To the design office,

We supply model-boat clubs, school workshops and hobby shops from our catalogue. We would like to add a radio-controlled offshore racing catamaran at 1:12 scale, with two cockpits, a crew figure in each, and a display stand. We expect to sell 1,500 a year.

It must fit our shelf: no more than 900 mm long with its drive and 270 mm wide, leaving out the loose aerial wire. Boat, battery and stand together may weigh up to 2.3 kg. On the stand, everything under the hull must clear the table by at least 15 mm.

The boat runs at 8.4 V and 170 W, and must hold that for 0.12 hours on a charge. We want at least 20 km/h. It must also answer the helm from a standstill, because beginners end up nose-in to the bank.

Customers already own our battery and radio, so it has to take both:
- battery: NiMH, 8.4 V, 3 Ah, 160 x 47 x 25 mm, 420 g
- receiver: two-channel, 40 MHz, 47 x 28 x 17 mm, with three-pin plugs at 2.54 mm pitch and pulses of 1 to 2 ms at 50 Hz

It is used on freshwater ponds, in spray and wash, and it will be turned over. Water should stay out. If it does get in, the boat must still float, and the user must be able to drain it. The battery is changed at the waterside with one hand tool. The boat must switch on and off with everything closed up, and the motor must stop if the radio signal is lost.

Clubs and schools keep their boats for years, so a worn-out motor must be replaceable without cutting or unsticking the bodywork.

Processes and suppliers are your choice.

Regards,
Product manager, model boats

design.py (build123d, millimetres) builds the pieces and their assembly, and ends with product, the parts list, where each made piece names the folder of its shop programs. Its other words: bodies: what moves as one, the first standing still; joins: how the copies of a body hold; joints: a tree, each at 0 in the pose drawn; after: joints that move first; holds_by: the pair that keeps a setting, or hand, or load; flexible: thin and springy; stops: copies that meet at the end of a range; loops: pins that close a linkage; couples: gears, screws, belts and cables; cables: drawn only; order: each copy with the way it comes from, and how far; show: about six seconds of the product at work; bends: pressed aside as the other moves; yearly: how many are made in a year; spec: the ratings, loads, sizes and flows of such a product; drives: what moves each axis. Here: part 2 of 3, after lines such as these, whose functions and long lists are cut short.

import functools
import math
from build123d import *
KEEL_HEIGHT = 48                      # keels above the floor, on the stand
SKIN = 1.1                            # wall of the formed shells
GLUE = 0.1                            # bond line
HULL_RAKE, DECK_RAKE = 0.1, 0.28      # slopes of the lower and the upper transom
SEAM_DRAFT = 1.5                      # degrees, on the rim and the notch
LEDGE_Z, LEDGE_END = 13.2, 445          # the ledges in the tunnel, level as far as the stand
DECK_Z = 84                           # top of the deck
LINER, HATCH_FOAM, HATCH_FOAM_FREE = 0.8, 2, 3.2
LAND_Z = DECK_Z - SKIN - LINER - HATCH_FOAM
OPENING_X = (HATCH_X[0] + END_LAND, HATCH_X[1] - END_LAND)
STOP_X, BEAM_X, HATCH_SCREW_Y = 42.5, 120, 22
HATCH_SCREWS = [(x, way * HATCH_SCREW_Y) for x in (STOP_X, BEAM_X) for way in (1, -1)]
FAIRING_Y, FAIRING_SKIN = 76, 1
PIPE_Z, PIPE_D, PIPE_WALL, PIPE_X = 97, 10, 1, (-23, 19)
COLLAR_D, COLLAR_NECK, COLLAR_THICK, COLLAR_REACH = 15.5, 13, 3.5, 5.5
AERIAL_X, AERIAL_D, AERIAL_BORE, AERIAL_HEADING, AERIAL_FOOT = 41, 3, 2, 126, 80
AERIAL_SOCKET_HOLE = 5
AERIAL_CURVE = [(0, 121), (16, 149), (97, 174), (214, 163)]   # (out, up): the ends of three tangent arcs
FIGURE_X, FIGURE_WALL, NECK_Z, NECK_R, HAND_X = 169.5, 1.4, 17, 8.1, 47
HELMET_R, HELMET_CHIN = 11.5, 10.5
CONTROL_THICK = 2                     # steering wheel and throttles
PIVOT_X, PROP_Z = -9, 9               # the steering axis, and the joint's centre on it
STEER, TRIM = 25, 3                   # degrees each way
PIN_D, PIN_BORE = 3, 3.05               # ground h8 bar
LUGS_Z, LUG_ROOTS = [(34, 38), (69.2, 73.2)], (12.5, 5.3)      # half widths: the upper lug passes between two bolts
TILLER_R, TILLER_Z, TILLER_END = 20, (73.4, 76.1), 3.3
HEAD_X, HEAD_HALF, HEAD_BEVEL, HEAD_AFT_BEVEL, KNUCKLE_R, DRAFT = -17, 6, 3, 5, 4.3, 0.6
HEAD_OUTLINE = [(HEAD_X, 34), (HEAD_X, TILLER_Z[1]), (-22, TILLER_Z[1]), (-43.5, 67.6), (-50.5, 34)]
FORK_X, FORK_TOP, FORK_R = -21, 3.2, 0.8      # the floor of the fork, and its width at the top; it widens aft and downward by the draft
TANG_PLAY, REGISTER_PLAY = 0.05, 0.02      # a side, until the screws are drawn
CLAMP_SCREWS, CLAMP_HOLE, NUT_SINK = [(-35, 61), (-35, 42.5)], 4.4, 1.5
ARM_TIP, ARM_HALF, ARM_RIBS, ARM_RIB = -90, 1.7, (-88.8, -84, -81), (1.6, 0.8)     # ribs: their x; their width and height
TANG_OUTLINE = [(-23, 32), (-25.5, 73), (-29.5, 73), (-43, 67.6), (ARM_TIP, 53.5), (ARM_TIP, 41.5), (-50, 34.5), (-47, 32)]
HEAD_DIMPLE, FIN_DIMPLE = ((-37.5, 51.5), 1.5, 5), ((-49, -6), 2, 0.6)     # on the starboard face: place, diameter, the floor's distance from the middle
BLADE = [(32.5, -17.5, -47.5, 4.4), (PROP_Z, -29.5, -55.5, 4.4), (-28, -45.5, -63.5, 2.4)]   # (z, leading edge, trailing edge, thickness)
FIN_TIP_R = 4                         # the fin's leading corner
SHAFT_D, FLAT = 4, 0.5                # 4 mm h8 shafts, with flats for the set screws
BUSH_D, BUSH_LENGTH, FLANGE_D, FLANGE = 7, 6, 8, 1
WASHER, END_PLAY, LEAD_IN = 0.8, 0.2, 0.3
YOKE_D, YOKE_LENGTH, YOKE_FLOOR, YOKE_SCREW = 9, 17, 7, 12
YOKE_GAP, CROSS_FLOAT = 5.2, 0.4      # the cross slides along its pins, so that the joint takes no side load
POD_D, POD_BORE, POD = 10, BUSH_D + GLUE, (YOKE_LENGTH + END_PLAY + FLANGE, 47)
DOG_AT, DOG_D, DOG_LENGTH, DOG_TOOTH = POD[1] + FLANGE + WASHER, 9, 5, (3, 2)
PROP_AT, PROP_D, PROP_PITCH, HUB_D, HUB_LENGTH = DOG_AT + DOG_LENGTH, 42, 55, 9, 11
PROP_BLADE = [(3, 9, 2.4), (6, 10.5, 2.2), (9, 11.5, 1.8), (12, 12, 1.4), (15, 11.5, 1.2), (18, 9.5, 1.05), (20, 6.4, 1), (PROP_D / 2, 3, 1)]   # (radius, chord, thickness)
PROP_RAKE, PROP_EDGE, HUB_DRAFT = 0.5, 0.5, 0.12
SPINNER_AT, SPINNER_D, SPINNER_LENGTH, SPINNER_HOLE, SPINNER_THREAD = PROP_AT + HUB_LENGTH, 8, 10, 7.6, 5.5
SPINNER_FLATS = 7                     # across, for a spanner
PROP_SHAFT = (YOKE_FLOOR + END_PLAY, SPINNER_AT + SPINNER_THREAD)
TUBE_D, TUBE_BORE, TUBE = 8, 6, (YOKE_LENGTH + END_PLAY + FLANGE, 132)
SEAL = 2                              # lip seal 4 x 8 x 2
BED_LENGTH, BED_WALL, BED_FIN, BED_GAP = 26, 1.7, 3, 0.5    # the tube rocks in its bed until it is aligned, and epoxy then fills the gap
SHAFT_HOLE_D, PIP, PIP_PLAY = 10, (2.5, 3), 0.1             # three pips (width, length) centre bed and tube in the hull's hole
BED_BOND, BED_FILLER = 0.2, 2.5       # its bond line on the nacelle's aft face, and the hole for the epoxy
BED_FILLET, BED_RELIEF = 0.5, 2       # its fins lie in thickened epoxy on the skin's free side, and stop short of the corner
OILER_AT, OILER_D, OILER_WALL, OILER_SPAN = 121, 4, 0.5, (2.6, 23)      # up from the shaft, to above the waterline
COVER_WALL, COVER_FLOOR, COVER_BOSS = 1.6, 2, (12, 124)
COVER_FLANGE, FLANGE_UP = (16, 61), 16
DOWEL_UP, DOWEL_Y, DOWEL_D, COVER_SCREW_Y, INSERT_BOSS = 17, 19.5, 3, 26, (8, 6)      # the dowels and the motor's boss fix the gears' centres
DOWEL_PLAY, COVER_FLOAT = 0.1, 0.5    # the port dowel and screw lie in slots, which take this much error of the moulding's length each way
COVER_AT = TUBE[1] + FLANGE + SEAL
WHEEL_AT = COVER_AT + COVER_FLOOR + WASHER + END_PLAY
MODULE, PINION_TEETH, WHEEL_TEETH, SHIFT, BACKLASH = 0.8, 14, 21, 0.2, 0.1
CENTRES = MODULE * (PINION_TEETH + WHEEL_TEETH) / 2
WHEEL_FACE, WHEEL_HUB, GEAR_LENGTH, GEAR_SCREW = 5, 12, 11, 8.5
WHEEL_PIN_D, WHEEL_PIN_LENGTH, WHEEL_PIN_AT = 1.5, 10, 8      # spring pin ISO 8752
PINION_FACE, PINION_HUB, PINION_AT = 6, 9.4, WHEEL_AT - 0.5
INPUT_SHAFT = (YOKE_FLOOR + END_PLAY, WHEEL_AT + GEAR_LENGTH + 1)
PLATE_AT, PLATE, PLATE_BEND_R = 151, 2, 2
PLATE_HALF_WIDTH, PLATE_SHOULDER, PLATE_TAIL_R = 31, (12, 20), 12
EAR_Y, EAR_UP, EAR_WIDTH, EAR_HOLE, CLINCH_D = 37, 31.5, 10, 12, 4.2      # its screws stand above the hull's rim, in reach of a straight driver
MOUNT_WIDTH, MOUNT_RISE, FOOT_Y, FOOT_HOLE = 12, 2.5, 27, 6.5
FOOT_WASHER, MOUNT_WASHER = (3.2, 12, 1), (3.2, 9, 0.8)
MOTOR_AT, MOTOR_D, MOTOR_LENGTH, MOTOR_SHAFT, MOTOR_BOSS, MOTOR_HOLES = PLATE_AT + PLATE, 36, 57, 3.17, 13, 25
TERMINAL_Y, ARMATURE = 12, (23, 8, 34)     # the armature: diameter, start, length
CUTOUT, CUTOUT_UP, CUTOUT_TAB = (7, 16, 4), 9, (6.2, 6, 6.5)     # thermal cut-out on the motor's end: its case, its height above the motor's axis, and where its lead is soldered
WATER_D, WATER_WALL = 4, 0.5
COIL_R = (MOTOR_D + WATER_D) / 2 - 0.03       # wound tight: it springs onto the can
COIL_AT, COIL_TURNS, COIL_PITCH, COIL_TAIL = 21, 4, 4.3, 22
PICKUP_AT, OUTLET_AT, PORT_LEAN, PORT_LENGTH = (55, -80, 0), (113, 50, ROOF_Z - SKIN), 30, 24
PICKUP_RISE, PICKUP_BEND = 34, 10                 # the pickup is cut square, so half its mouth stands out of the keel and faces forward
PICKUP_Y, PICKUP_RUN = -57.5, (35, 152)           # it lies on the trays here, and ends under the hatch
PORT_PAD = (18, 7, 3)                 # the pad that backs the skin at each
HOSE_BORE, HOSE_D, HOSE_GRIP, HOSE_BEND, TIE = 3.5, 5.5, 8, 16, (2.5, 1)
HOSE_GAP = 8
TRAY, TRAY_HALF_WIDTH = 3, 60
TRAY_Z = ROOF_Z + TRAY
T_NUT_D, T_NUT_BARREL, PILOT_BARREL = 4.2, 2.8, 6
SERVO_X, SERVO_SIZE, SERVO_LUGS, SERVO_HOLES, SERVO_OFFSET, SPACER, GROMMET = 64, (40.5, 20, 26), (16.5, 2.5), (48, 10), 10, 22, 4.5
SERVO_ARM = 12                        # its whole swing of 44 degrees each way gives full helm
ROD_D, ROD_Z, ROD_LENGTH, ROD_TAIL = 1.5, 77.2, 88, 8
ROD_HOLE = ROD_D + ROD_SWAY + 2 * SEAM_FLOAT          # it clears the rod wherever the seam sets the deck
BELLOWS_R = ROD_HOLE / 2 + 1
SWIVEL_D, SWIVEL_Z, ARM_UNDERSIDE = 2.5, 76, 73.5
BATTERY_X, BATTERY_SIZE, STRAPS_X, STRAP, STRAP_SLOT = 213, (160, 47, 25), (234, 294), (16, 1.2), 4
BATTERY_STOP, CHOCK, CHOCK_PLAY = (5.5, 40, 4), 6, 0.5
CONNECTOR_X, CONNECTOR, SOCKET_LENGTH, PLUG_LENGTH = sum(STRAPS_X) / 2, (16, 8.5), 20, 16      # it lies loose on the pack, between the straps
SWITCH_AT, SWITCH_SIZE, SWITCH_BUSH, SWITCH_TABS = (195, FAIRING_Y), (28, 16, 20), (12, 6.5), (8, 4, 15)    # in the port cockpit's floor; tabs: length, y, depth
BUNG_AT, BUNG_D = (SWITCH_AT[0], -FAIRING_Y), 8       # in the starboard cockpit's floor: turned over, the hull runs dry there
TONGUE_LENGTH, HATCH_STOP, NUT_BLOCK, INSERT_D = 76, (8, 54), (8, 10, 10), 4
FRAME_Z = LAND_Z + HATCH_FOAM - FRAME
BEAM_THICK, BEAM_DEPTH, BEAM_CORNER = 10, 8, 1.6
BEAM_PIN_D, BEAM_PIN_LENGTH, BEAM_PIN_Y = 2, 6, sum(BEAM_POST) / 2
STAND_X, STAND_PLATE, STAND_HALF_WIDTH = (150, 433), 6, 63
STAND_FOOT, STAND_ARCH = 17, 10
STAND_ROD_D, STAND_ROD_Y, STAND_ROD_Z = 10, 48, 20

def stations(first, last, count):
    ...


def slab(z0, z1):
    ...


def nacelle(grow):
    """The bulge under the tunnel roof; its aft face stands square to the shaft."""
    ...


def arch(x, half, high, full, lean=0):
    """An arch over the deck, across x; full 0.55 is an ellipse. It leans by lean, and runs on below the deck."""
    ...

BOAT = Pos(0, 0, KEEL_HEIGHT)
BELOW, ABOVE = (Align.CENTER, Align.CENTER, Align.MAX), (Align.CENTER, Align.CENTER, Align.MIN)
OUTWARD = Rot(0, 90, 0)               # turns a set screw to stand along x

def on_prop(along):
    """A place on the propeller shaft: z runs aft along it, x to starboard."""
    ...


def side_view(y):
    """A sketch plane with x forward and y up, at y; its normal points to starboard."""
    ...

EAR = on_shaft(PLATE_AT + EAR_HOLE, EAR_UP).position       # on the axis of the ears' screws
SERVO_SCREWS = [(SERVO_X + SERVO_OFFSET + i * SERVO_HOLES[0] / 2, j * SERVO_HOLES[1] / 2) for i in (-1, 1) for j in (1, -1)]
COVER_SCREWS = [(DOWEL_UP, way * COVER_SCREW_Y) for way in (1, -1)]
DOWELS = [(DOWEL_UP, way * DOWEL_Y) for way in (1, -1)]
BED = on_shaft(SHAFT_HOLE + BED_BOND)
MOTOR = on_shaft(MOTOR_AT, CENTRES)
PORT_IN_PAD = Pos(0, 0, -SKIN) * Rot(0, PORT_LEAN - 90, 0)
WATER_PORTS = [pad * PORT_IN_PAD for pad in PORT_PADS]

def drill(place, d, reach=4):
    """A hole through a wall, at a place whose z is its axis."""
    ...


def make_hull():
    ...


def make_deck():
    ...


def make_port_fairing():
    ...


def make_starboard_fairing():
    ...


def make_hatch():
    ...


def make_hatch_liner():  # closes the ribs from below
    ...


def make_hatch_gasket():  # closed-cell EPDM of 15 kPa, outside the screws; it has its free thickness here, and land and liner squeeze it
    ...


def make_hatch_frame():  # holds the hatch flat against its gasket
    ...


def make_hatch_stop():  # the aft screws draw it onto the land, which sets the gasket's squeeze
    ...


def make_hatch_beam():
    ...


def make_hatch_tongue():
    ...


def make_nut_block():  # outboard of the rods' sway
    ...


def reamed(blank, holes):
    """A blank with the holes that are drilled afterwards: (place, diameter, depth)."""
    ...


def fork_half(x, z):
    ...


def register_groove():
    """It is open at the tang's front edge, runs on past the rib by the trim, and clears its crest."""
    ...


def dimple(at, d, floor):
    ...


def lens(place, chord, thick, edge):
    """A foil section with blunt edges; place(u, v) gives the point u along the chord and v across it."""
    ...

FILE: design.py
def leg_moulding():
    """The leg before its pod is cored: ribbed arm, tang with its groove and two slots for the screws, blade, pod and fin."""
    shoulder, (wide, high) = HEAD_OUTLINE[-1][0], ARM_RIB
    ribs = [(x + way * (wide / 2 + foot), ARM_HALF + high * (not foot)) for x in reversed(ARM_RIBS) for way, foot in ((1, 0.2), (1, 0), (-1, 0), (-1, 0.2))]
    middle = sum(z for x, z in TANG_OUTLINE if x == ARM_TIP) / 2
    flank = [*((x, fork_half(x, middle) - TANG_PLAY) for x in (FORK_X, shoulder)), *ribs, (ARM_TIP - 1, ARM_HALF)]
    (_, root_lead, _, _), (tip_z, tip_lead, _, _) = BLADE[1:]
    with BuildPart() as flanks:                              # they lean in toward the top, as the fork's do
        with BuildSketch(Plane.XY.offset(middle)):
            Polygon((FORK_X, -1), *flank, (ARM_TIP - 1, -1), align=None)
        extrude(amount=middle, dir=Vector(0, 0, 1).rotate(Axis.X, DRAFT), both=True)
        mirror(about=Plane.XZ)
    with BuildPart() as leg:
        with BuildSketch(side_view(0)):
            Polygon(*TANG_OUTLINE, align=None)
            for x, z in CLAMP_SCREWS:
                radius, angle = math.hypot(x - PIVOT_X, z - PROP_Z), math.degrees(math.atan2(z - PROP_Z, x - PIVOT_X))
                swing = TRIM - math.degrees(0.15 / radius)       # the slots' ends stop the trim; their sides clear the screws
                with BuildLine(mode=Mode.PRIVATE) as slot:
                    CenterArc((PIVOT_X, PROP_Z), radius, angle - swing, 2 * swing)
                SlotArc(slot.wire(), CLAMP_HOLE, mode=Mode.SUBTRACT)
        extrude(amount=HEAD_HALF, both=True)
        add(flanks.part, mode=Mode.INTERSECT)
        add(register_groove(), mode=Mode.SUBTRACT)
        add(Solid.make_loft([lens(lambda u, v: ((lead + trail) / 2 + u, v, z), lead - trail, thick, 0.8) for z, lead, trail, thick in BLADE], ruled=True))
        with BuildSketch(side_view(0)) as outline:
            Polygon((ARM_TIP - 1, tip_z - 0.1), (tip_lead + 0.1, tip_z - 0.1), (root_lead + 0.1, PROP_Z), (0, PROP_Z), (0, 100), (ARM_TIP - 1, 100), align=None)
            fillet(outline.vertices().group_by(Axis.Y)[0].sort_by(Axis.X)[-1], FIN_TIP_R)
        extrude(amount=HEAD_HALF, both=True, mode=Mode.INTERSECT)
        with Locations(on_prop(POD[0])):
            Cylinder(POD_D / 2, POD[1] - POD[0], align=ABOVE, rotation=(0, 0, 90))
        add(dimple(*FIN_DIMPLE), mode=Mode.SUBTRACT)
    return leg.part


def make_drive_leg():
    with BuildPart() as leg:
        add(leg_moulding())
        with Locations(on_prop(POD[0])):
            add(eased_bore(POD_BORE, POD[1] - POD[0]), mode=Mode.SUBTRACT)
    return leg.part


def turned(*profile):
    """A body of revolution about z, from (radius, z) corners."""
    with BuildPart() as part:
        with BuildSketch(Plane.XZ):
            Polygon(*profile, align=None)
        revolve(axis=Axis.Z)
    return part.part


PIN_GRIP = TILLER_Z[1] - LUGS_Z[0][0] + 0.1      # between its two clips
PIN_GROOVE, PIN_TAIL = (2.3, 0.65), 1.2          # the grooves take DIN 6799 clips 2.3
PIN_END = PIN_GRIP / 2 + PIN_GROOVE[1] + PIN_TAIL


def make_steering_pin():
    r, groove = PIN_D / 2, PIN_GROOVE[0] / 2
    half = [(r, PIN_GRIP / 2), (groove, PIN_GRIP / 2), (groove, PIN_END - PIN_TAIL), (r, PIN_END - PIN_TAIL), (r, PIN_END - 0.3), (r - 0.3, PIN_END), (0, PIN_END)]
    return turned(*half, *[(x, -z) for x, z in reversed(half)])


INPUT_FLATS, PROP_FLATS, FLAT_LENGTH = (YOKE_SCREW,), (YOKE_SCREW, DOG_AT + DOG_LENGTH / 2), 4


def shaft(ends, flats):
    with BuildPart() as bar:
        with Locations((0, 0, ends[0])):
            Cylinder(SHAFT_D / 2, ends[1] - ends[0], align=ABOVE)
        chamfer(bar.edges().filter_by(GeomType.CIRCLE), 0.4)
        with Locations(*[(SHAFT_D / 2, 0, z) for z in flats]):
            Box(2 * FLAT, SHAFT_D, FLAT_LENGTH, mode=Mode.SUBTRACT)
    return bar.part


def pin_hole(z, across):
    """The cross hole for the gear wheel's pin, through a diameter across."""
    return Pos(across / 2, 0, z) * OUTWARD, WHEEL_PIN_D, across


def make_input_shaft():
    return reamed(shaft(INPUT_SHAFT, INPUT_FLATS), [pin_hole(WHEEL_AT + WHEEL_PIN_AT, SHAFT_D)])


def make_propeller_shaft():
    return shaft(PROP_SHAFT, PROP_FLATS)


OILER_HOLE = (Pos(TUBE_D / 2, 0, OILER_AT - TUBE[0]) * OUTWARD, OILER_D + GLUE, TUBE_D / 2)


def make_shaft_tube():  # painted only where it stands out of the hull
    with BuildPart() as tube:
        Cylinder(TUBE_D / 2, TUBE[1] - TUBE[0], align=ABOVE)
        Cylinder(TUBE_BORE / 2, TUBE[1] - TUBE[0], align=ABOVE, mode=Mode.SUBTRACT)
        with Locations((0, 0, 0), (0, 0, TUBE[1] - TUBE[0])):     # H7 seats for the bushes
            Cylinder(BUSH_D / 2, 2 * BUSH_LENGTH, mode=Mode.SUBTRACT)
    return reamed(tube.part, [OILER_HOLE])


def make_oiler():  # takes a grease syringe
    with BuildPart() as oiler:
        with BuildSketch():
            Circle(OILER_D / 2)
            Circle(OILER_D / 2 - OILER_WALL, mode=Mode.SUBTRACT)
        extrude(amount=OILER_SPAN[1] - OILER_SPAN[0])
    return oiler.part


BED_BORE = TUBE_D / 2 + BED_GAP
BED_DRAFT = BED_LENGTH * math.tan(math.radians(DRAFT))
BED_HOLE = (Pos(BED_BORE + BED_WALL + BED_DRAFT, 0, BED_LENGTH / 2) * OUTWARD, BED_FILLER, BED_BORE)
BED_END = -SKIN - BED_BOND            # flush with the outside of the hull


def bed_bore(less=0):
    return Solid.make_cone(BED_BORE - less, BED_BORE + BED_DRAFT - less, BED_LENGTH + less, Plane.XY.offset(-less))


def bed_pips(grow=0):
    """They stand out of the bed into the hull's hole, and have a lead-in for the tube."""
    (width, length), tip, back = PIP, TUBE_D / 2 + PIP_PLAY - grow, SHAFT_HOLE_D / 2
    with BuildPart() as pips:
        with BuildSketch(*[Plane.XZ.rotated((0, 0, turn)) for turn in (60, 180, 300)]):
            Polygon((tip, BED_END), (back, BED_END), (back, BED_END + 2 * length), (tip, BED_END + length), align=None)
        extrude(amount=width / 2 + grow, both=True)
        Cylinder(back - GLUE / 2 + 2 * grow, BED_LENGTH, mode=Mode.INTERSECT)
    return pips.part


def bed_moulding():
    """A sleeve that butts on the nacelle's aft face, with three fins and a bulkhead that bear on its floor and sides."""
    outside, reach = BED_BORE + BED_WALL + BED_DRAFT, 20
    with BuildPart() as bed:
        for size, align in (((BED_FIN, 2 * reach), Align.CENTER), ((reach, BED_FIN), (Align.MAX, Align.CENTER))):
            with BuildSketch(Plane.XY.offset(BED_LENGTH)):
                Rectangle(*size, align=align)
            extrude(amount=BED_RELIEF - BED_LENGTH, taper=DRAFT)
        with Locations((outside + 0.5, 0, BED_LENGTH)):
            Box(2 * reach, 2 * reach, BED_WALL, align=(Align.MAX, Align.CENTER, Align.MAX))
        add(BED.inverse() * nacelle(-BED_FILLET), mode=Mode.INTERSECT)
        Cone(outside - BED_DRAFT, outside, BED_LENGTH, align=ABOVE)
        add(bed_bore(), mode=Mode.SUBTRACT)
        add(bed_pips())
    return bed.part


def make_tube_bed():
    return reamed(bed_moulding(), [BED_HOLE])


def make_potting():  # the epoxy round the tube, in its bed and in the hull's hole
    with BuildPart() as potting:
        add(bed_bore(0.02))
        with Locations((0, 0, BED_END)):
            Cylinder(SHAFT_HOLE_D / 2 - 0.02, -BED_END - 0.02, align=ABOVE)
        add(bed_pips(0.02), mode=Mode.SUBTRACT)
        Hole(TUBE_D / 2 + 0.02)
    return potting.part


def eased_bore(d, length):
    """A bore along z, with a lead-in at each end."""
    r = d / 2
    return turned((0, -1), (r + LEAD_IN, -1), (r + LEAD_IN, 0), (r, LEAD_IN), (r, length - LEAD_IN), (r + LEAD_IN, length), (r + LEAD_IN, length + 1), (0, length + 1))


def set_screw_hole(z):
    return Solid.make_cylinder(1.5, 10, Plane((0, 0, z), z_dir=(1, 0, 0)))


def make_drive_dog():
    with BuildPart() as dog:
        Cylinder(DOG_D / 2, DOG_LENGTH + DOG_TOOTH[1], align=ABOVE)
        with Locations(*[(0, way * (DOG_TOOTH[0] + DOG_D) / 2, DOG_LENGTH) for way in (1, -1)]):
            Box(DOG_D + 1, DOG_D, DOG_TOOTH[1], align=ABOVE, mode=Mode.SUBTRACT)
        add(eased_bore(SHAFT_D + 0.02, DOG_LENGTH + DOG_TOOTH[1]), mode=Mode.SUBTRACT)
        add(set_screw_hole(DOG_LENGTH / 2), mode=Mode.SUBTRACT)
    return dog.part


def blade_lie(radius):
    """The height of a blade's middle, and its slope, at a radius. The propeller is left-handed; its pitch is eased at the root."""
    return HUB_LENGTH / 2 + PROP_RAKE * max(radius - 4, 0), -min(PROP_PITCH / (2 * math.pi * radius), 1.2)


def dog_slot():
    """The slot for the 3 mm drive dog."""
    with BuildPart() as slot:
        Box(DOG_TOOTH[0] + 0.2, HUB_D + 1, 2 * DOG_TOOTH[1] + 0.4)
    return slot.part


def blade_section(place, chord, thick):
    """A flat driving face, and a cambered back that runs down to a narrow land at each edge."""
    a, e, back = chord / 2, PROP_EDGE / 2, (PROP_EDGE - thick) * 4 / 3 - PROP_EDGE / 2
    return Wire([Edge.make_line(place(-a, e), place(a, e)), Edge.make_line(place(a, e), place(a, -e)),
                 Edge.make_bezier(place(a, -e), place(0.8 * a, back), place(-0.8 * a, back), place(-a, -e)), Edge.make_line(place(-a, -e), place(-a, e))])


def propeller_moulding():
    """The propeller before its bore is cored and drilled."""
    sections = []
    for radius, chord, thick in PROP_BLADE:
        middle, slope = blade_lie(radius)
        k = math.hypot(1, slope)
        sections.append(blade_section(lambda u, v: (radius, u / k, middle + slope * u / k + v * k), chord, thick))
    middle, slope = blade_lie(SHAFT_D / 2)
    parting = Plane((0, 0, middle), z_dir=(0, -slope, 1))
    with BuildPart() as half:                                 # the hub's draft runs both ways from the blade
        for radii, side in (((HUB_D / 2, HUB_D / 2 - HUB_DRAFT), Keep.TOP), ((HUB_D / 2 - HUB_DRAFT, HUB_D / 2), Keep.BOTTOM)):
            add(Solid.make_cone(*radii, HUB_LENGTH, Plane.XY.rotated((0, 0, -90)), 180).split(parting, side))
        add(Solid.make_loft(sections))
    with BuildPart() as propeller:
        with PolarLocations(0, 2):
            add(half.part)
        add(dog_slot(), mode=Mode.SUBTRACT)
    return propeller.part


PROP_BORE = (Pos(0, 0, HUB_LENGTH), SHAFT_D + 0.1, HUB_LENGTH)


def make_propeller():
    return reamed(propeller_moulding(), [PROP_BORE])


SPINNER_NOSE = (3, 1.2)               # where the ogive begins, and the radius of its tip


def make_spinner_nut():
    with BuildPart() as nut:
        with BuildSketch(Plane.XZ):
            with BuildLine():
                Polyline((SPINNER_NOSE[1], SPINNER_LENGTH), (0, SPINNER_LENGTH), (0, 0), (SPINNER_D / 2, 0), (SPINNER_D / 2, SPINNER_NOSE[0]))
                TangentArc((SPINNER_D / 2, SPINNER_NOSE[0]), (SPINNER_NOSE[1], SPINNER_LENGTH), tangent=(0, 1))
            make_face()
        revolve(axis=Axis.Z)
        Box(SPINNER_D + 1, SPINNER_FLATS, SPINNER_LENGTH, align=ABOVE, mode=Mode.INTERSECT)
        add(turned((0, 0), (2, 0), (2, SPINNER_THREAD + 1), (1.65, SPINNER_THREAD + 1), (1.65, SPINNER_HOLE), (0, SPINNER_HOLE + 1)), mode=Mode.SUBTRACT)   # M4
    return nut.part


def make_steering_rod():
    with BuildPart() as rod:
        Cylinder(ROD_D / 2, ROD_LENGTH, align=ABOVE)
    return rod.part


# ---------------------------------------------------------------- power unit
def tip_radius(teeth, shift):
    return MODULE * (teeth / 2 + 1 + shift)


def gear(teeth, shift, face, hub, bore):
    """A 20 degree spur gear with a hub."""
    pitch, pressure, tip = MODULE * teeth / 2, math.radians(20), tip_radius(teeth, shift)
    base, root, involute = pitch * math.cos(pressure), tip - 2.25 * MODULE, lambda a: math.tan(a) - a
    half = lambda r: (MODULE * (math.pi / 2 + 2 * shift * math.tan(pressure)) - BACKLASH) / (2 * pitch) + involute(pressure) - involute(math.acos(min(base / r, 1)))
    at = lambda r, angle: (r * math.cos(angle), r * math.sin(angle))
    radii = stations(max(base, root), tip, 5)
    with BuildPart() as wheel:
        with BuildSketch():
            with BuildLine():
                for i in range(teeth):
                    a, step = 2 * math.pi * i / teeth, 2 * math.pi / teeth
                    rise, fall = [at(r, a - half(r)) for r in radii], [at(r, a + half(r)) for r in reversed(radii)]
                    Spline(rise)
                    ThreePointArc(rise[-1], at(tip, a), fall[0])
                    Spline(fall)
                    Polyline(fall[-1], at(root, a + half(root) + 0.01), at(root, a + step - half(root) - 0.01), at(radii[0], a + step - half(radii[0])))
            make_face()
        extrude(amount=face)
        Cylinder(hub / 2, GEAR_LENGTH, align=ABOVE)
        add(eased_bore(bore, GEAR_LENGTH), mode=Mode.SUBTRACT)
    return wheel.part


def make_pinion():
    with BuildPart() as pinion:
        add(gear(PINION_TEETH, SHIFT, PINION_FACE, PINION_HUB, MOTOR_SHAFT + 0.03))
        add(set_screw_hole(GEAR_SCREW), mode=Mode.SUBTRACT)
    return pinion.part


def make_gear_wheel():
    return reamed(gear(WHEEL_TEETH, -SHIFT, WHEEL_FACE, WHEEL_HUB, SHAFT_D + 0.02), [pin_hole(WHEEL_PIN_AT, WHEEL_HUB)])


def gear_room(z, grow):
    """The outline round both gears, at height z."""
    low, high = tip_radius(WHEEL_TEETH, -SHIFT) + 0.7 + grow, tip_radius(PINION_TEETH, SHIFT) + 0.7 + grow
    c = (low - high) / CENTRES
    s = math.sqrt(1 - c * c)
    a, b = [(low * c, way * low * s, z) for way in (1, -1)], [(CENTRES + high * c, way * high * s, z) for way in (1, -1)]
    return Wire([Edge.make_three_point_arc(a[0], (-low, 0, z), a[1]), Edge.make_line(a[1], b[1]), Edge.make_three_point_arc(b[1], (CENTRES + high, 0, z), b[0]), Edge.make_line(b[0], a[0])])


COVER_DEPTH, COVER_DRAFT = PLATE_AT - COVER_AT, 0.25


def cover_hollow():
    room = Solid.make_loft([gear_room(COVER_FLOOR, 0), gear_room(COVER_DEPTH, COVER_DRAFT)], ruled=True)
    return room.fillet(0.6, room.edges().group_by(Axis.Z)[0])


def make_gear_cover():
    with BuildPart() as cover:
        add(Solid.make_loft([gear_room(0, COVER_WALL - 0.05), gear_room(COVER_DEPTH, COVER_WALL + COVER_DRAFT)], ruled=True))
        with BuildSketch(Plane.XY.offset(COVER_DEPTH - COVER_FLOOR)):       # flange, which clears the heads of the motor's screws
            with Locations((FLANGE_UP, 0)):
                RectangleRounded(*COVER_FLANGE, 4)
            with Locations((CENTRES, 0)), GridLocations(0, MOTOR_HOLES, 1, 2):
                Circle(3, mode=Mode.SUBTRACT)
        extrude(amount=COVER_FLOOR)
        with Locations(*[(x, y, COVER_DEPTH) for x, y in COVER_SCREWS]):
            Cone(INSERT_BOSS[0] / 2 - 0.1, INSERT_BOSS[0] / 2, INSERT_BOSS[1], align=BELOW)
            Cylinder(INSERT_D / 2, INSERT_BOSS[1], align=BELOW, mode=Mode.SUBTRACT)
        with Locations(*[(x, y, COVER_DEPTH) for x, y in DOWELS]):
            Cylinder((DOWEL_D - DOWEL_PLAY) / 2, PLATE + LEAD_IN, align=ABOVE)
        chamfer(cover.edges().group_by(Axis.Z)[-1], LEAD_IN)
        add(cover_hollow(), mode=Mode.SUBTRACT)
        Cone(COVER_BOSS[0] / 2 - 0.2, COVER_BOSS[0] / 2, COVER_AT - COVER_BOSS[1], align=BELOW)
        Cylinder(TUBE_D / 2 + 0.02, SEAL + FLANGE, align=BELOW, mode=Mode.SUBTRACT)              # seat of the seal
        with Locations((0, 0, -SEAL - FLANGE)):                                                  # socket, whose root centres the tube
            Cone(TUBE_D / 2 + 0.1, TUBE_D / 2 + 0.02, TUBE[1] - COVER_BOSS[1], align=BELOW, mode=Mode.SUBTRACT)
        Cylinder(SHAFT_D / 2 + 0.2, COVER_FLOOR, align=ABOVE, mode=Mode.SUBTRACT)
        chamfer(cover.faces().sort_by(Axis.Z)[0].inner_wires()[0].edges(), LEAD_IN)
        fillet(cover.faces().filter_by(Plane.XY).filter_by_position(Axis.Z, 0, 0).sort_by(SortBy.AREA)[-1].inner_wires()[0].edges(), 0.8)
    return cover.part


EAR_KNEE = EAR_Y - PLATE - PLATE_BEND_R                    # where the plate's bends begin
EAR_RUN = EAR_HOLE - PLATE - PLATE_BEND_R                  # from their ends to the ears' holes


def plate_face(bend=0):
    """The motor plate's face, x up from the input shaft; with bend, the flat length of a bend, it has the strips that become its ears."""
    low, high = EAR_UP - EAR_WIDTH / 2, EAR_UP + EAR_WIDTH / 2
    with BuildSketch() as face:
        with BuildLine():
            half = [(0, PLATE_TAIL_R), PLATE_SHOULDER, (PLATE_SHOULDER[0], PLATE_HALF_WIDTH), (low, PLATE_HALF_WIDTH), (low, EAR_KNEE), (high, EAR_KNEE)]
            Polyline(*half, *[(x, -y) for x, y in reversed(half)])
            ThreePointArc((0, -PLATE_TAIL_R), (-PLATE_TAIL_R, 0), (0, PLATE_TAIL_R))
        make_face()
        if bend:
            span = 2 * (EAR_KNEE + bend + EAR_RUN)
            with Locations((EAR_UP, 0)):
                SlotCenterToCenter(span, EAR_WIDTH, rotation=90)
                with GridLocations(0, span, 1, 2):
                    Circle(CLINCH_D / 2, mode=Mode.SUBTRACT)
        with Locations((CENTRES, 0)):
            Circle(MOTOR_BOSS / 2 - 0.4, mode=Mode.SUBTRACT)      # opened out with the dowels' hole and slot
            with GridLocations(0, MOTOR_HOLES, 1, 2):
                Circle(1.7, mode=Mode.SUBTRACT)
        with Locations(COVER_SCREWS[0]):
            Circle(1.7, mode=Mode.SUBTRACT)
        with Locations(COVER_SCREWS[1]):
            SlotCenterToCenter(2 * COVER_FLOAT, 3.4, rotation=90, mode=Mode.SUBTRACT)
    return face.sketch.face()


def dowel_slot():
    with BuildSketch() as slot:
        with Locations(DOWELS[1]):
            SlotCenterToCenter(2 * COVER_FLOAT, DOWEL_D, rotation=90)
    return slot.sketch.face()


def knee(x, y, width):
    """A square bend in the 2 mm sheet, which begins at y and turns up from z = 0; it is width long about x."""
    with BuildPart() as bend:
        with BuildSketch(Plane.YZ.offset(x)):
            with Locations((y, PLATE + PLATE_BEND_R)):
                Circle(PLATE + PLATE_BEND_R)
                Circle(PLATE_BEND_R, mode=Mode.SUBTRACT)
                Rectangle(10, 10, align=(Align.MIN, Align.MAX), mode=Mode.INTERSECT)
        extrude(amount=width / 2, both=True)
    return bend.part


def make_motor_plate():
    with BuildPart() as ear:
        add(knee(EAR_UP, EAR_KNEE, EAR_WIDTH))
        with BuildSketch(side_view(EAR_Y)):
            with Locations((EAR_UP, EAR_HOLE)):
                Rectangle(EAR_WIDTH, EAR_RUN, align=(Align.CENTER, Align.MAX))
                Circle(EAR_WIDTH / 2)
                Circle(CLINCH_D / 2, mode=Mode.SUBTRACT)
        extrude(amount=PLATE)
        mirror(about=Plane.XZ)
    with BuildPart() as plate:
        extrude(plate_face(), amount=PLATE, dir=(0, 0, 1))
        add(ear.part)
        extrude(dowel_slot(), amount=PLATE, dir=(0, 0, 1), mode=Mode.SUBTRACT)
        for at, d in (((CENTRES, 0), MOTOR_BOSS), (DOWELS[0], DOWEL_D)):       # H7, cut in one set-up with the slot
            with Locations(at):
                Cylinder(d / 2, PLATE, align=ABOVE, mode=Mode.SUBTRACT)
    return plate.part


MOUNT_KNEE = EAR_Y - FOOT_Y - PLATE_BEND_R                 # from the foot's hole to the bend
MOUNT_RUN = EAR.Z - TRAY_Z - PLATE - PLATE_BEND_R          # from the bend to the middle of the slot


def mount_foot():
    with BuildSketch() as foot:
        Rectangle(MOUNT_WIDTH, MOUNT_KNEE, align=(Align.CENTER, Align.MIN))
        Circle(MOUNT_WIDTH / 2)
        Circle(FOOT_HOLE / 2, mode=Mode.SUBTRACT)
    return foot.sketch


def mount_upright():
    """The bracket's upright, from the end of its bend."""
    with BuildSketch() as upright:
        Rectangle(MOUNT_WIDTH, MOUNT_RUN + MOUNT_RISE, align=(Align.CENTER, Align.MIN))
        with Locations((0, MOUNT_RUN + MOUNT_RISE)):
            Circle(MOUNT_WIDTH / 2)
        with Locations((0, MOUNT_RUN)):
            SlotCenterToCenter(2 * MOUNT_RISE, 3.4, rotation=90, mode=Mode.SUBTRACT)
    return upright.sketch


def make_mount_bracket():
    with BuildPart() as bracket:
        extrude(mount_foot(), amount=PLATE, dir=(0, 0, 1))
        add(knee(0, MOUNT_KNEE, MOUNT_WIDTH))
        with BuildSketch(side_view(EAR_Y - FOOT_Y + PLATE)):
            with Locations((0, PLATE + PLATE_BEND_R)):
                add(mount_upright())
        extrude(amount=PLATE)
    return bracket.part


def piped(path, outside, bore):
    with BuildPart() as pipe:
        with BuildSketch(Plane(path @ 0, z_dir=path % 0)):
            Circle(outside / 2)
            Circle(bore / 2, mode=Mode.SUBTRACT)
        sweep(path=path)
    return pipe.part


def coil_line():
    """The cooling coil's centre line about the motor's axis, from its port tail to its starboard one."""
    turns = [Edge.make_helix(COIL_PITCH, COIL_PITCH, COIL_R, (0, 0, COIL_AT + i * COIL_PITCH)) for i in range(COIL_TURNS)]
    start, end, way = turns[0] @ 0, turns[-1] @ 1, Vector(0, 1, 0)
    return Wire([Edge.make_line(start - way * COIL_TAIL, start), *turns, Edge.make_line(end, end + way * COIL_TAIL)])


def make_cooling_coil():
    return piped(coil_line(), WATER_D, WATER_D - 2 * WATER_WALL)


def pickup_line():
    """The pickup's centre line: from its scoop up onto the trays, forward, and up into line with the coil's starboard tail."""
    port, tail, lying = Plane(WATER_PORTS[0]), (MOTOR * Pos(coil_line() @ 1)).position, TRAY_Z + WATER_D / 2 + GLUE / 2
    with BuildLine() as way:
        FilletPolyline(port.origin, port.offset(PICKUP_RISE).origin, *[(x, PICKUP_Y, lying) for x in PICKUP_RUN],
                       (tail.X, PICKUP_Y, tail.Z), tail - Vector(0, HOSE_GAP, 0), radius=PICKUP_BEND)
    return way.wire()


def make_pickup_tube():
    return piped(pickup_line(), WATER_D, WATER_D - 2 * WATER_WALL)


def make_water_tube():  # the outlet
    with BuildPart() as tube:
        with BuildSketch(Plane.XY.offset(-WATER_D)):
            Circle(WATER_D / 2)
            Circle(WATER_D / 2 - WATER_WALL, mode=Mode.SUBTRACT)
        extrude(amount=WATER_D + PORT_LENGTH)
        split(bisect_by=Plane.XY.rotated((0, 90 - PORT_LEAN, 0)))     # flush with the hull
    return tube.part


def port_pad_face():
    with BuildSketch() as face:
        with Locations((-(SKIN + PORT_PAD[2] / 2) / math.tan(math.radians(PORT_LEAN)), 0)):
            RectangleRounded(*PORT_PAD[:2], 1.5)
    return face.sketch.face()


def make_port_pad():
    with BuildPart() as pad:
        extrude(port_pad_face(), amount=PORT_PAD[2])
        add(drill(PORT_IN_PAD, WATER_D + GLUE, PORT_LENGTH), mode=Mode.SUBTRACT)
    return pad.part


# The mouths that the hoses are pushed on, with z pointing into the hose: pickup, coil in, outlet, coil out
COIL_IN, COIL_OUT = (MOTOR * Plane(coil_line() @ t, (0, 0, 1), (coil_line() % t) * (2 * t - 1)).location for t in (1, 0))
MOUTHS = [COIL_IN * Pos(0, 0, HOSE_GAP) * Rot(180, 0, 0), COIL_IN, WATER_PORTS[1] * Pos(0, 0, PORT_LENGTH), COIL_OUT]


def make_feed_hose():  # above the waterline, and in reach through the hatch
    return piped(Edge.make_line(*[Plane(mouth).offset(-HOSE_GRIP).origin for mouth in MOUTHS[:2]]), HOSE_D, HOSE_BORE)

def make_outlet_hose():
    a, b = map(Plane, MOUTHS[2:])
    with BuildLine() as way:
        FilletPolyline(a.offset(-HOSE_GRIP).origin, a.offset(14).origin, b.offset(26).origin, b.offset(-HOSE_GRIP).origin, radius=HOSE_BEND)
    return piped(way.wire(), HOSE_D, HOSE_BORE)


def make_hose_tie():
    with BuildPart() as tie:
        with BuildSketch():
            Circle(HOSE_D / 2 + TIE[1])
            with Locations((HOSE_D / 2 + 1.5, 0)):
                Rectangle(3, 4)
            Circle(HOSE_D / 2 - 0.1, mode=Mode.SUBTRACT)
        extrude(amount=TIE[0] / 2, both=True)
    return tie.part


# ---------------------------------------------------------------- fittings, crew and stand
def make_exhaust_pipe():
    with BuildPart() as pipe:
        with BuildSketch():
            Circle(PIPE_D / 2)
            Circle(PIPE_D / 2 - PIPE_WALL, mode=Mode.SUBTRACT)
        extrude(amount=PIPE_X[1] - PIPE_X[0])
    return pipe.part


def make_pipe_collar():
    """Along z, which points aft; its flange leans with the fairing's back."""
    with BuildPart() as collar:
        with BuildSketch(Plane.XZ):
            Polygon((-10, 10 * DECK_RAKE), (10, -10 * DECK_RAKE), (10, COLLAR_THICK - 10 * DECK_RAKE), (-10, COLLAR_THICK + 10 * DECK_RAKE), align=None)
        extrude(amount=10, both=True)
        Cylinder(COLLAR_D / 2, 20, mode=Mode.INTERSECT)
        with Locations((0, 0, -COLLAR_REACH)):
            Cylinder(COLLAR_NECK / 2, COLLAR_REACH + COLLAR_THICK / 2, align=ABOVE)
        Hole(PIPE_D / 2)
    return collar.part


@functools.cache
def figure_body(grow):
    """Chest, neck and arms as a solid: grow 0 is the inside, FIGURE_WALL the outside."""
    less = FIGURE_WALL - grow
    with BuildPart() as body:
        for z, x, depth, width in ((-1, 3, 12.8, 21.5), (7, 2.4, 11.9, 20.5), (13, 1.2, 10.4, 17.5), (NECK_Z - less, 0, 9, 12)):
            with BuildSketch(Plane.XY.offset(z)):
                with Locations((x, 0)):
                    Ellipse(depth - less, width - 1.2 * less)
        loft()
        with Locations((0, 0, NECK_Z - 3)):
            Cone(NECK_R - less, NECK_R - 0.2 - less, 7 - less, align=ABOVE)
        for way in (1, -1):                                   # shoulder, elbow, wrist and hand
            rows = [(-5 + less, 15.5, 4.5, 9), (0, 17.5, 6, 14), (7, 19, 5.8, 12), (16, 19, 5.2, 8), (HAND_X - 9, 12.5, 4, 7), (HAND_X - 6, 11.8, 4.6, 9), (HAND_X - less, 11, 4.3, 9)]
            add(Solid.make_loft([arch(x, half - less, high - less, 0.6, 0.04 * ((x < 0) - (x > HAND_X - 3))).moved(Pos(0, way * y)) for x, y, half, high in rows], ruled=True))
        add(slab(-10, -less / 2), mode=Mode.SUBTRACT)
    return body.part


def make_figure():  # a bust on the closed cockpit floor
    with BuildPart() as figure:
        add(figure_body(FIGURE_WALL))
        add(figure_body(0), mode=Mode.SUBTRACT)
    return figure.part


def helmet_hollow():
    with BuildPart() as hollow:
        with BuildSketch(Plane.XZ):
            with BuildLine():
                Polyline((0, HELMET_R - 2.5), (0, -HELMET_CHIN), (NECK_R + 0.05, -HELMET_CHIN), (NECK_R - 0.25, 1))
                RadiusArc((NECK_R - 0.25, 1), (0, HELMET_R - 2.5), -8)
            make_face()
        revolve(axis=Axis.Z)
    return hollow.part


def make_helmet():
    with BuildPart() as helmet:
        with BuildSketch(Plane.XZ.rotated((0, 0, 180))):
            with BuildLine():
                RadiusArc((0, HELMET_R), (HELMET_R, 0), HELMET_R)
                TangentArc((HELMET_R, 0), (NECK_R + 1.5, -HELMET_CHIN), tangent=(0, -1))
                Polyline((NECK_R + 1.5, -HELMET_CHIN), (0, -HELMET_CHIN), (0, HELMET_R))
            make_face()
        revolve(axis=Axis.Z)
        with BuildSketch(Plane.XZ.rotated((0, 0, -78))):      # visor
            Polygon((8, -4.5), (HELMET_R + 0.3, -4), (HELMET_R + 0.7, 0), (HELMET_R, 3.2), (8, 3.7), align=None)
        revolve(axis=Axis.Z, revolution_arc=156)
        add(helmet_hollow(), mode=Mode.SUBTRACT)
    return helmet.part


def make_steering_wheel():
    with BuildPart() as wheel:
        with BuildSketch():
            with Locations((0, 3)):
                Circle(13)
                Circle(10.3, mode=Mode.SUBTRACT)
                Circle(4)
            Rectangle(25, 4.5, align=(Align.CENTER, Align.MIN))
            Rectangle(30, 20, align=(Align.CENTER, Align.MIN), mode=Mode.INTERSECT)
        extrude(amount=CONTROL_THICK)
    return wheel.part


def make_throttle_levers():
    with BuildPart() as levers:
        with BuildSketch():
            Rectangle(28, 4.5, align=(Align.CENTER, Align.MIN))
            with GridLocations(9, 0, 2, 1):
                Rectangle(2.5, 10, align=(Align.CENTER, Align.MIN))
                with Locations((0, 10)):
                    Circle(2.6)
        extrude(amount=CONTROL_THICK)
    return levers.part


def make_stand_plate():
    with BuildPart() as plate:
        with BuildSketch():
            Rectangle(2 * STAND_HALF_WIDTH, KEEL_HEIGHT + LEDGE_Z - SKIN, align=(Align.CENTER, Align.MIN))
            RectangleRounded(2 * (STAND_HALF_WIDTH - STAND_FOOT), 2 * STAND_ARCH, 1, mode=Mode.SUBTRACT)
            with Locations((STAND_ROD_Y, STAND_ROD_Z), (-STAND_ROD_Y, STAND_ROD_Z)):
                Circle(STAND_ROD_D / 2 + 0.05, mode=Mode.SUBTRACT)
        extrude(amount=STAND_PLATE)
    return plate.part


def make_stand_rod():
    with BuildPart() as rod:
        Cylinder(STAND_ROD_D / 2, STAND_X[1] + STAND_PLATE - STAND_X[0], align=ABOVE)
    return rod.part


# ---------------------------------------------------------------- bought parts
def screw(d, length, head, high, drive):
    """A pan head, button head or cap screw; drive is "cross", "slot", "button" or "socket"."""
    with BuildPart() as part:
        Cylinder(head / 2, high, align=ABOVE)
        fillet(part.edges().sort_by(Axis.Z)[-1], high * {"socket": 0.1, "button": 0.9}.get(drive, 0.55))
        Cylinder(d / 2, length, align=BELOW)
        with BuildSketch(Plane.XY.offset(high)):
            if drive in ("socket", "button"):
                RegularPolygon(1.25 if drive == "socket" else 1, 6, major_radius=False)
            elif drive == "slot":
                Rectangle(head + 1, 1.2)
            else:
                Rectangle(d, 0.7)
                Rectangle(0.7, d)
        extrude(amount=-high / 2, mode=Mode.SUBTRACT)
    return part.part


def make_bracket_bolt():
    return screw(3, 12, 5.6, 2.4, "cross")


def make_motor_screw():
    return screw(3, 6, 5.5, 3, "socket")


def make_mount_screw():
    return screw(3, 8, 5.5, 3, "socket")


def make_servo_screw():
    return screw(3, 8, 5.6, 2.4, "cross")


def make_foot_screw():
    return screw(3, 8, 5.6, 2.4, "cross")


def make_hatch_screw():
    return screw(3, 14, 5.7, 1.65, "button")


def make_clamp_screw():
    return screw(4, 16, 8, 2.4, "slot")


def make_clamp_nut():
    with BuildPart() as nut:
        with BuildSketch():
            RegularPolygon(3.5, 6, major_radius=False)
            Circle(2, mode=Mode.SUBTRACT)
        extrude(amount=3.2)
        add(turned((2, 3.2), (3.3, 3.2), (2.8, 5), (2, 5)))       # nylon insert
    return nut.part


def set_screw(length):
    with BuildPart() as part:
        Cylinder(1.5, length, align=BELOW)
        chamfer(part.edges().sort_by(Axis.Z)[0], 0.36)
        with BuildSketch():
            RegularPolygon(0.75, 6, major_radius=False)
        extrude(amount=-1.2, mode=Mode.SUBTRACT)
    return part.part


def make_set_screw():
    return set_screw(3)


def make_pinion_set_screw():
    return set_screw(4)


def make_tiller_set_screw():
    return set_screw(5)


def make_wheel_pin():
    with BuildPart() as pin:
        Cylinder(WHEEL_PIN_D / 2 + 0.01, WHEEL_PIN_LENGTH)
        chamfer(pin.edges().filter_by(GeomType.CIRCLE), 0.15)
        Hole(WHEEL_PIN_D / 2 - 0.3)
        Box(WHEEL_PIN_D, 0.2, WHEEL_PIN_LENGTH, align=(Align.MIN, Align.CENTER, Align.CENTER), mode=Mode.SUBTRACT)
    return pin.part


def ring(bore, outside, thick):
    return turned((bore / 2, 0), (outside / 2, 0), (outside / 2, thick), (bore / 2, thick))


def e_clip(groove, outside, thick):
    with BuildPart() as clip:
        add(ring(groove, outside, thick))
        Box(outside, groove * 0.85, 3 * thick, align=(Align.MIN, Align.CENTER, Align.CENTER), mode=Mode.SUBTRACT)
    return clip.part


def make_pin_clip():
    return e_clip(2.3, 6, 0.6)


def make_swivel_clip():
    return e_clip(1.9, 4.5, 0.5)


def make_insert():
    return turned((1.5, -4), (INSERT_D / 2, -4), (INSERT_D / 2, 0), (1.5, 0))


def t_nut(barrel):
    return turned((1.5, -0.8), (4.5, -0.8), (4.5, 0), (T_NUT_D / 2, 0), (T_NUT_D / 2, barrel), (1.5, barrel))


def make_t_nut():
    return t_nut(T_NUT_BARREL)


def make_pilot_t_nut():
    return t_nut(PILOT_BARREL)


def make_clinch_nut():
    return turned((1.5, -0.9), (CLINCH_D / 2, -0.9), (CLINCH_D / 2, 0), (3.15, 0), (3.15, 1.5), (1.5, 1.5))


def make_beam_pin():
    with BuildPart() as pin:
        Cylinder(BEAM_PIN_D / 2, BEAM_PIN_LENGTH, align=ABOVE)
        chamfer(pin.edges().filter_by(GeomType.CIRCLE), 0.2)
    return pin.part


def make_spacer():
    with BuildPart() as spacer:
        with BuildSketch():
            RegularPolygon(2.75, 6, major_radius=False)
        extrude(amount=SPACER)
        Cylinder(1.5, 5, align=BELOW)
        with Locations((0, 0, SPACER)):
            Hole(1.5, 7)
    return spacer.part


def make_bush():
    bore, body = SHAFT_D / 2 + 0.02, BUSH_D / 2 + 0.015
    return turned((bore, -FLANGE), (FLANGE_D / 2, -FLANGE), (FLANGE_D / 2, 0), (body, 0), (body, BUSH_LENGTH - FLANGE - 0.3), (body - 0.3, BUSH_LENGTH - FLANGE), (bore, BUSH_LENGTH - FLANGE))


def make_thrust_washer():
    return ring(SHAFT_D + 0.1, FLANGE_D, WASHER)


def make_foot_washer():
    return ring(*FOOT_WASHER)


def make_mount_washer():
    return ring(*MOUNT_WASHER)


def make_oiler_cap():
    r = OILER_D / 2 - 0.1
    return turned((0, 0), (r, 0), (r, -6), (r + 0.8, -6), (r + 0.8, 0.3), (r, 1), (0, 1))


def make_drain_bung():  # its bead snaps in behind the skin, and its stem is the grip
    neck = BUNG_D / 2 + 0.15
    return turned((0, 8), (2.5, 8), (1.8, 1.8), (neck + 1.8, 1.4), (neck + 1.8, 0), (neck, 0), (neck, -SKIN), (neck + 0.4, -SKIN), (neck - 0.8, -SKIN - 2.5), (0, -SKIN - 2.5))


def make_lip_seal():
    return turned((2.6, 0), (4.13, 0), (4.13, SEAL), (2.3, SEAL), (SHAFT_D / 2 - 0.1, 0.8), (SHAFT_D / 2 - 0.1, 0.5))


def make_joint_yoke():
    with BuildPart() as yoke:
        with BuildSketch(Plane.XZ):
            Rectangle(4.6, 6, align=(Align.CENTER, Align.MIN))
            Circle(2.3)
            Circle(1.02, mode=Mode.SUBTRACT)
        extrude(amount=YOKE_D / 2, both=True)
        Box(YOKE_D, YOKE_GAP, 2 * YOKE_LENGTH, mode=Mode.SUBTRACT)
        Cylinder(YOKE_D / 2, 2 * YOKE_LENGTH, mode=Mode.INTERSECT)
        with Locations((0, 0, 5.5)):
            Cylinder(YOKE_D / 2, YOKE_LENGTH - 5.5, align=ABOVE)
        with Locations((0, 0, YOKE_LENGTH)):
            Hole(SHAFT_D / 2 + 0.01, YOKE_LENGTH - YOKE_FLOOR)
        add(set_screw_hole(YOKE_SCREW), mode=Mode.SUBTRACT)
    return yoke.part


def make_joint_cross():
    with BuildPart() as cross:
        Box(3.6, YOKE_GAP - 2 * CROSS_FLOAT, YOKE_GAP - 2 * CROSS_FLOAT)
        chamfer(cross.edges().filter_by(Axis.X), 0.8)
        Cylinder(1, YOKE_D - 0.4)
        Cylinder(1, YOKE_D - 0.4, rotation=(90, 0, 0))
    return cross.part


def make_motor_can():
    with BuildPart() as can:
        Cylinder(MOTOR_D / 2, MOTOR_LENGTH, align=ABOVE)
        fillet(can.edges().filter_by(GeomType.CIRCLE), 1.5)
        Cylinder(MOTOR_BOSS / 2 - 0.015, 3.5, align=BELOW)
        with Locations((0, 0, MOTOR_LENGTH)):
            Cylinder(5, 3.5, align=ABOVE)
            with GridLocations(0, 2 * TERMINAL_Y, 1, 2):
                Box(4.8, 0.6, 7, align=ABOVE)
        with GridLocations(0, MOTOR_HOLES, 1, 2):
            Cylinder(1.5, 6, align=ABOVE, mode=Mode.SUBTRACT)
        with Locations((0, 0, MOTOR_LENGTH - 14)), PolarLocations(MOTOR_D / 2, 4, 45):      # cooling slots
            Box(2.4, 5, 10, mode=Mode.SUBTRACT)
        Hole(MOTOR_SHAFT / 2 + 0.02)
        with Locations((0, 0, ARMATURE[1] - 1)):
            Cylinder(ARMATURE[0] / 2 + 0.5, MOTOR_LENGTH - ARMATURE[1] - 2, align=ABOVE, mode=Mode.SUBTRACT)
    return can.part


def make_motor_armature():
    with BuildPart() as armature:
        with Locations((0, 0, PINION_AT - MOTOR_AT)):
            Cylinder(MOTOR_SHAFT / 2, MOTOR_AT - PINION_AT + MOTOR_LENGTH + 3.5, align=ABOVE)
            with Locations((MOTOR_SHAFT / 2, 0, 0)):
                Box(0.8, 4, GEAR_LENGTH, align=ABOVE, mode=Mode.SUBTRACT)
        with Locations((0, 0, ARMATURE[1])):
            Cylinder(ARMATURE[0] / 2, ARMATURE[2], align=ABOVE)
            Cylinder(4, MOTOR_LENGTH - ARMATURE[1] - 3.2, align=ABOVE)     # commutator
    return armature.part


def make_capacitor():
    with BuildPart() as capacitor:
        Cylinder(2.5, 2)
        Cylinder(0.3, 2 * TERMINAL_Y - 0.6, rotation=(90, 0, 0))
    return capacitor.part


def make_thermal_cutout():  # lies on the motor's end; one tab meets the starboard terminal, and the other takes the lead
    with BuildPart() as cutout:
        with Locations((CUTOUT_UP, 0, 0)):
            Box(*CUTOUT, align=ABOVE)
        with Locations((-2, TERMINAL_Y - 0.3, 2)):
            Box(11, 4.7, 0.6, align=(Align.MIN, Align.MAX, Align.MIN))
        with Locations(CUTOUT_TAB):
            Box(3, 0.6, 6, align=(Align.MAX, Align.CENTER, Align.CENTER))
    return cutout.part


SERVO_LUG = TRAY_Z + SPACER           # underside of its grommets
SERVO_Z = SERVO_LUG + (GROMMET - SERVO_LUGS[1]) / 2 - SERVO_LUGS[0]


def make_servo_case():
    length, width, high = SERVO_SIZE
    with BuildPart() as case:
        with BuildSketch(Plane.XY.offset(SERVO_Z)):
            with Locations((SERVO_OFFSET, 0)):
                RectangleRounded(length, width, 1.5)
        extrude(amount=high)
        with BuildSketch(Plane.XY.offset(SERVO_Z + SERVO_LUGS[0])):
            with Locations((SERVO_OFFSET, 0)):
                RectangleRounded(SERVO_HOLES[0] + 6.5, width - 2, 1.5)
        extrude(amount=SERVO_LUGS[1])
        with Locations(*[(x - SERVO_X, y, SERVO_LUG) for x, y in SERVO_SCREWS]):       # grommets with brass sleeves
            Cylinder(3.1, GROMMET, align=ABOVE)
            Cylinder(1.6, GROMMET, align=ABOVE, mode=Mode.SUBTRACT)
        with Locations((0, 0, SERVO_Z + high)):
            Cylinder(6.5, 2, align=ABOVE)
            Cylinder(3.02, 16, mode=Mode.SUBTRACT)
    return case.part


def make_servo_output():
    with BuildPart() as output:
        with BuildSketch(Plane.XY.offset(ARM_UNDERSIDE + 0.1)):
            SlotCenterToCenter(2 * SERVO_ARM, 6.5, rotation=90)
            Circle(5.5)
            with GridLocations(0, 2 * SERVO_ARM, 1, 2):
                Circle(SWIVEL_D / 2 + 0.05, mode=Mode.SUBTRACT)
        extrude(amount=SWIVEL_Z - ARM_UNDERSIDE - 0.15)
        with Locations((0, 0, ARM_UNDERSIDE + 0.1)):
            Cylinder(4.5, 2.5, align=BELOW)
            Cylinder(3, 12, align=BELOW)
    return output.part


def make_rod_swivel():
    grip = SWIVEL_Z - ARM_UNDERSIDE
    with BuildPart() as swivel:
        add(turned((0, 5), (0, -grip - 1.3), (SWIVEL_D / 2, -grip - 1.3), (SWIVEL_D / 2, -grip - 0.55), (0.95, -grip - 0.55), (0.95, -grip), (SWIVEL_D / 2, -grip), (SWIVEL_D / 2, 0), (3, 0), (3, 5)))
        with Locations((0, 0, ROD_Z - SWIVEL_Z)):
            Cylinder(ROD_D / 2 + 0.05, 8, rotation=(0, 90, 0), mode=Mode.SUBTRACT)
            Cylinder(1.5, 5, align=ABOVE, mode=Mode.SUBTRACT)
    return swivel.part


def make_bellows():  # the folds follow the rod's sway, and the rod slides in the greased lip
    folds, lip = [(ROD_HOLE / 2 + 0.6 - 0.3 * i - 1.1 * (i % 2), 3 + 1.35 * i) for i in range(9)], ROD_D / 2 - 0.1
    boot = turned((ROD_HOLE / 2, -1), (BELLOWS_R, -1), (BELLOWS_R, 3), *folds, (1.5, 15), (1.5, 17), (lip, 17), (lip, 14.6), *[(r - 0.6, z) for r, z in reversed(folds)])
    with BuildPart() as bellows:
        add(boot, rotation=(SEAM_DRAFT, 0, 0))
        split(bisect_by=Plane.XY)       # it lies level with the rod, and its collar beds on the leaning transom
    return bellows.part


def case(length, width, high, edge=1.5):
    with BuildPart() as part:
        Box(length, width, high, align=ABOVE)
        fillet(part.edges().filter_by(Axis.Z), edge)
    return part.part


def make_battery():
    with BuildPart() as pack:
        with BuildSketch(Plane.YZ):
            with Locations((0, BATTERY_SIZE[2] / 2)):
                RectangleRounded(BATTERY_SIZE[1], BATTERY_SIZE[2], 8)
        extrude(amount=BATTERY_SIZE[0])
    return pack.part


def make_battery_strap():
    with BuildPart() as strap:
        with BuildSketch(Plane.YZ):
            for out, mode in ((STRAP[1], Mode.ADD), (0, Mode.SUBTRACT)):
                with Locations((0, BATTERY_SIZE[2] / 2)):
                    top = RectangleRounded(BATTERY_SIZE[1] + 2 * out, BATTERY_SIZE[2] + 2 * out, 8 + out, mode=Mode.PRIVATE)
                with Locations((0, -TRAY - out)):
                    foot = Rectangle(BATTERY_SIZE[1] + 2 * out, BATTERY_SIZE[2] / 2 + TRAY + out, align=(Align.CENTER, Align.MIN), mode=Mode.PRIVATE)
                add(top + foot, mode=mode)
        extrude(amount=STRAP[0] / 2, both=True)
    return strap.part


RADIO_SOCKETS = (17, 12)              # along the receiver: throttle, steering


def make_receiver():
    with BuildPart() as receiver:
        add(case(47, 28, 17))
        with Locations(*[(x, 4, 9) for x in RADIO_SOCKETS]):       # three-pin sockets, 2.54 mm pitch
            Box(2.6, 8, 8, align=ABOVE, mode=Mode.SUBTRACT)
    return receiver.part


def make_radio_plug():
    with BuildPart() as plug:
        Box(2.65, 8, 14, align=ABOVE)
        chamfer(plug.edges().filter_by(Axis.Z).group_by(Axis.X)[0], 0.6)
    return plug.part


def make_speed_controller():
    with BuildPart() as controller:
        add(case(38, 28, 14))
        with Locations((0, 0, 14)), GridLocations(0, 4, 1, 6):     # heat sink
            Box(30, 1.4, 8, align=ABOVE)
    return controller.part


def make_switch():
    length, y, depth = SWITCH_TABS
    with BuildPart() as switch:
        with Locations((0, 0, -SWITCH_SIZE[2])):
            add(case(*SWITCH_SIZE))
        Cylinder(SWITCH_BUSH[0] / 2, SWITCH_BUSH[1], align=ABOVE)
        Cylinder(3, SWITCH_BUSH[1] + 2.4, align=ABOVE)        # button
        with Locations(*[((SWITCH_SIZE[0] + length) / 2, way * y, -depth) for way in (1, -1)]):
            Box(length, 0.8, 6.3)
    return switch.part


def make_switch_cap():  # holds the switch, and seals on the deck
    r = SWITCH_BUSH[0] / 2
    return turned((r, 0), (r + 2, 0), (r + 2, 4), (r + 1, 6.5), (4.5, 9), (0, 9), (0, 8), (3.5, 8), (r, 6))


def make_fuse_holder():
    with BuildPart() as holder:
        add(case(24, 11, 14))
        with Locations((0, 0, 6)):
            Box(19, 5, 8, align=ABOVE, mode=Mode.SUBTRACT)
    return holder.part


def make_fuse():
    return case(19, 5.05, 15, 0.5)


def connector_tongue():
    return Pos(-3.5, 0, CONNECTOR[1] / 2) * Box(7, CONNECTOR[0] - 3, CONNECTOR[1] - 2.5, mode=Mode.PRIVATE)


def make_battery_socket():
    with BuildPart() as socket:
        with Locations((-SOCKET_LENGTH / 2, 0)):
            add(case(SOCKET_LENGTH, *CONNECTOR, 1))
        add(connector_tongue(), mode=Mode.SUBTRACT)
    return socket.part


def make_battery_plug():
    with BuildPart() as plug:
        with Locations((PLUG_LENGTH / 2, 0)):
            add(case(PLUG_LENGTH, *CONNECTOR, 1))
        add(connector_tongue())
    return plug.part


def make_aerial_socket():  # grips the tube, and seals on the deck and the wire
    neck, seat, floor = AERIAL_SOCKET_HOLE / 2 + 0.1, AERIAL_D / 2 - 0.1, AERIAL_FOOT - DECK_Z
    return turned((seat, 2), (4, 2), (4, 0), (neck, 0), (neck, -SKIN), (neck + 0.4, -SKIN), (neck - 0.3, floor - 2), (0.6, floor - 2), (0.6, floor), (seat, floor))


def aerial_line():
    edges = [Edge.make_line((0, 0, AERIAL_FOOT), (0, 0, AERIAL_CURVE[0][1]))]
    for out, z in AERIAL_CURVE[1:]:
        edges.append(Edge.make_tangent_arc(edges[-1] @ 1, edges[-1] % 1, (out, 0, z)))
    return Wire(edges)


def make_aerial_tube():
    return piped(aerial_line(), AERIAL_D, AERIAL_BORE)


def world(place, x=0, y=0, z=0):
    """A point of the boat, or of a place on it, in the product's frame."""
    return list((BOAT * (place if isinstance(place, Location) else Pos(place)) * Pos(x, y, z)).position)


SIDES = (1, -1)                       # port, starboard
FORWARD, AFT, UP, DOWN, PORT, STARBOARD = [1, 0, 0], [-1, 0, 0], [0, 0, 1], [0, 0, -1], [0, 1, 0], [0, -1, 0]
FLIP = Rot(180, 0, 0)
ROTOR = MOTOR * Rot(0, 0, 180 / PINION_TEETH)          # half a tooth on, so that the gears mesh
AERIAL = Pos(AERIAL_X, -FAIRING_Y, 0) * Rot(0, 0, AERIAL_HEADING)
PIN = Pos(PIVOT_X, 0, (LUGS_Z[0][0] + TILLER_Z[1]) / 2)
ACROSS = Plane.YZ.location                             # stands a flat piece across the boat
SCREW_OUT = SHAFT_D / 2 - FLAT + 3                     # top of an M3 x 3 set screw on a flat
ROD_TOP = ROD_Z - SWIVEL_Z + ROD_D / 2
CHOCK_X, CHOCK_Y = BATTERY_X - CHOCK_PLAY, BATTERY_SIZE[1] / 2 + CHOCK_PLAY
ON_PACK = Pos(CONNECTOR_X, 0, TRAY_Z + BATTERY_SIZE[2]) * Rot(0, 0, -90)

if __name__ == "__main__":
    bush, washer, yoke, grub, cap_screw = make_bush(), make_thrust_washer(), make_joint_yoke(), make_set_screw(), make_motor_screw()
    assembly = Compound(children=[
        BOAT * make_hull(),  # Hull-1
        BOAT * make_deck(),  # Deck-1
        BOAT * Pos(0, FAIRING_Y, DECK_Z + GLUE) * make_port_fairing(),  # Port fairing-1
        BOAT * Pos(0, -FAIRING_Y, DECK_Z + GLUE) * make_starboard_fairing(),  # Starboard fairing-1
        BOAT * make_hatch(),  # Hatch-1
        BOAT * Pos(0, 0, LAND_Z + HATCH_FOAM) * make_hatch_liner(),  # Hatch liner-1
        BOAT * Pos(OPENING_X[1], 0, LAND_Z + HATCH_FOAM) * make_hatch_tongue(),  # Hatch tongue-1
        BOAT * Pos(0, 0, LAND_Z - (HATCH_FOAM_FREE - HATCH_FOAM) / 2) * make_hatch_gasket(),  # Hatch gasket-1
        BOAT * Pos(0, 0, FRAME_Z) * make_hatch_frame(),  # Hatch frame-1
        BOAT * Pos(STOP_X, 0, LAND_Z) * make_hatch_stop(),  # Hatch stop-1
        *[BOAT * Pos(x, y, LAND_Z - SKIN - NUT_BLOCK[2] / 2) * make_nut_block() for x, y in HATCH_SCREWS[:2]],  # Nut block
        BOAT * Pos(BEAM_X - BEAM_THICK / 2, 0, FRAME_Z) * ACROSS * make_hatch_beam(),  # Hatch beam-1
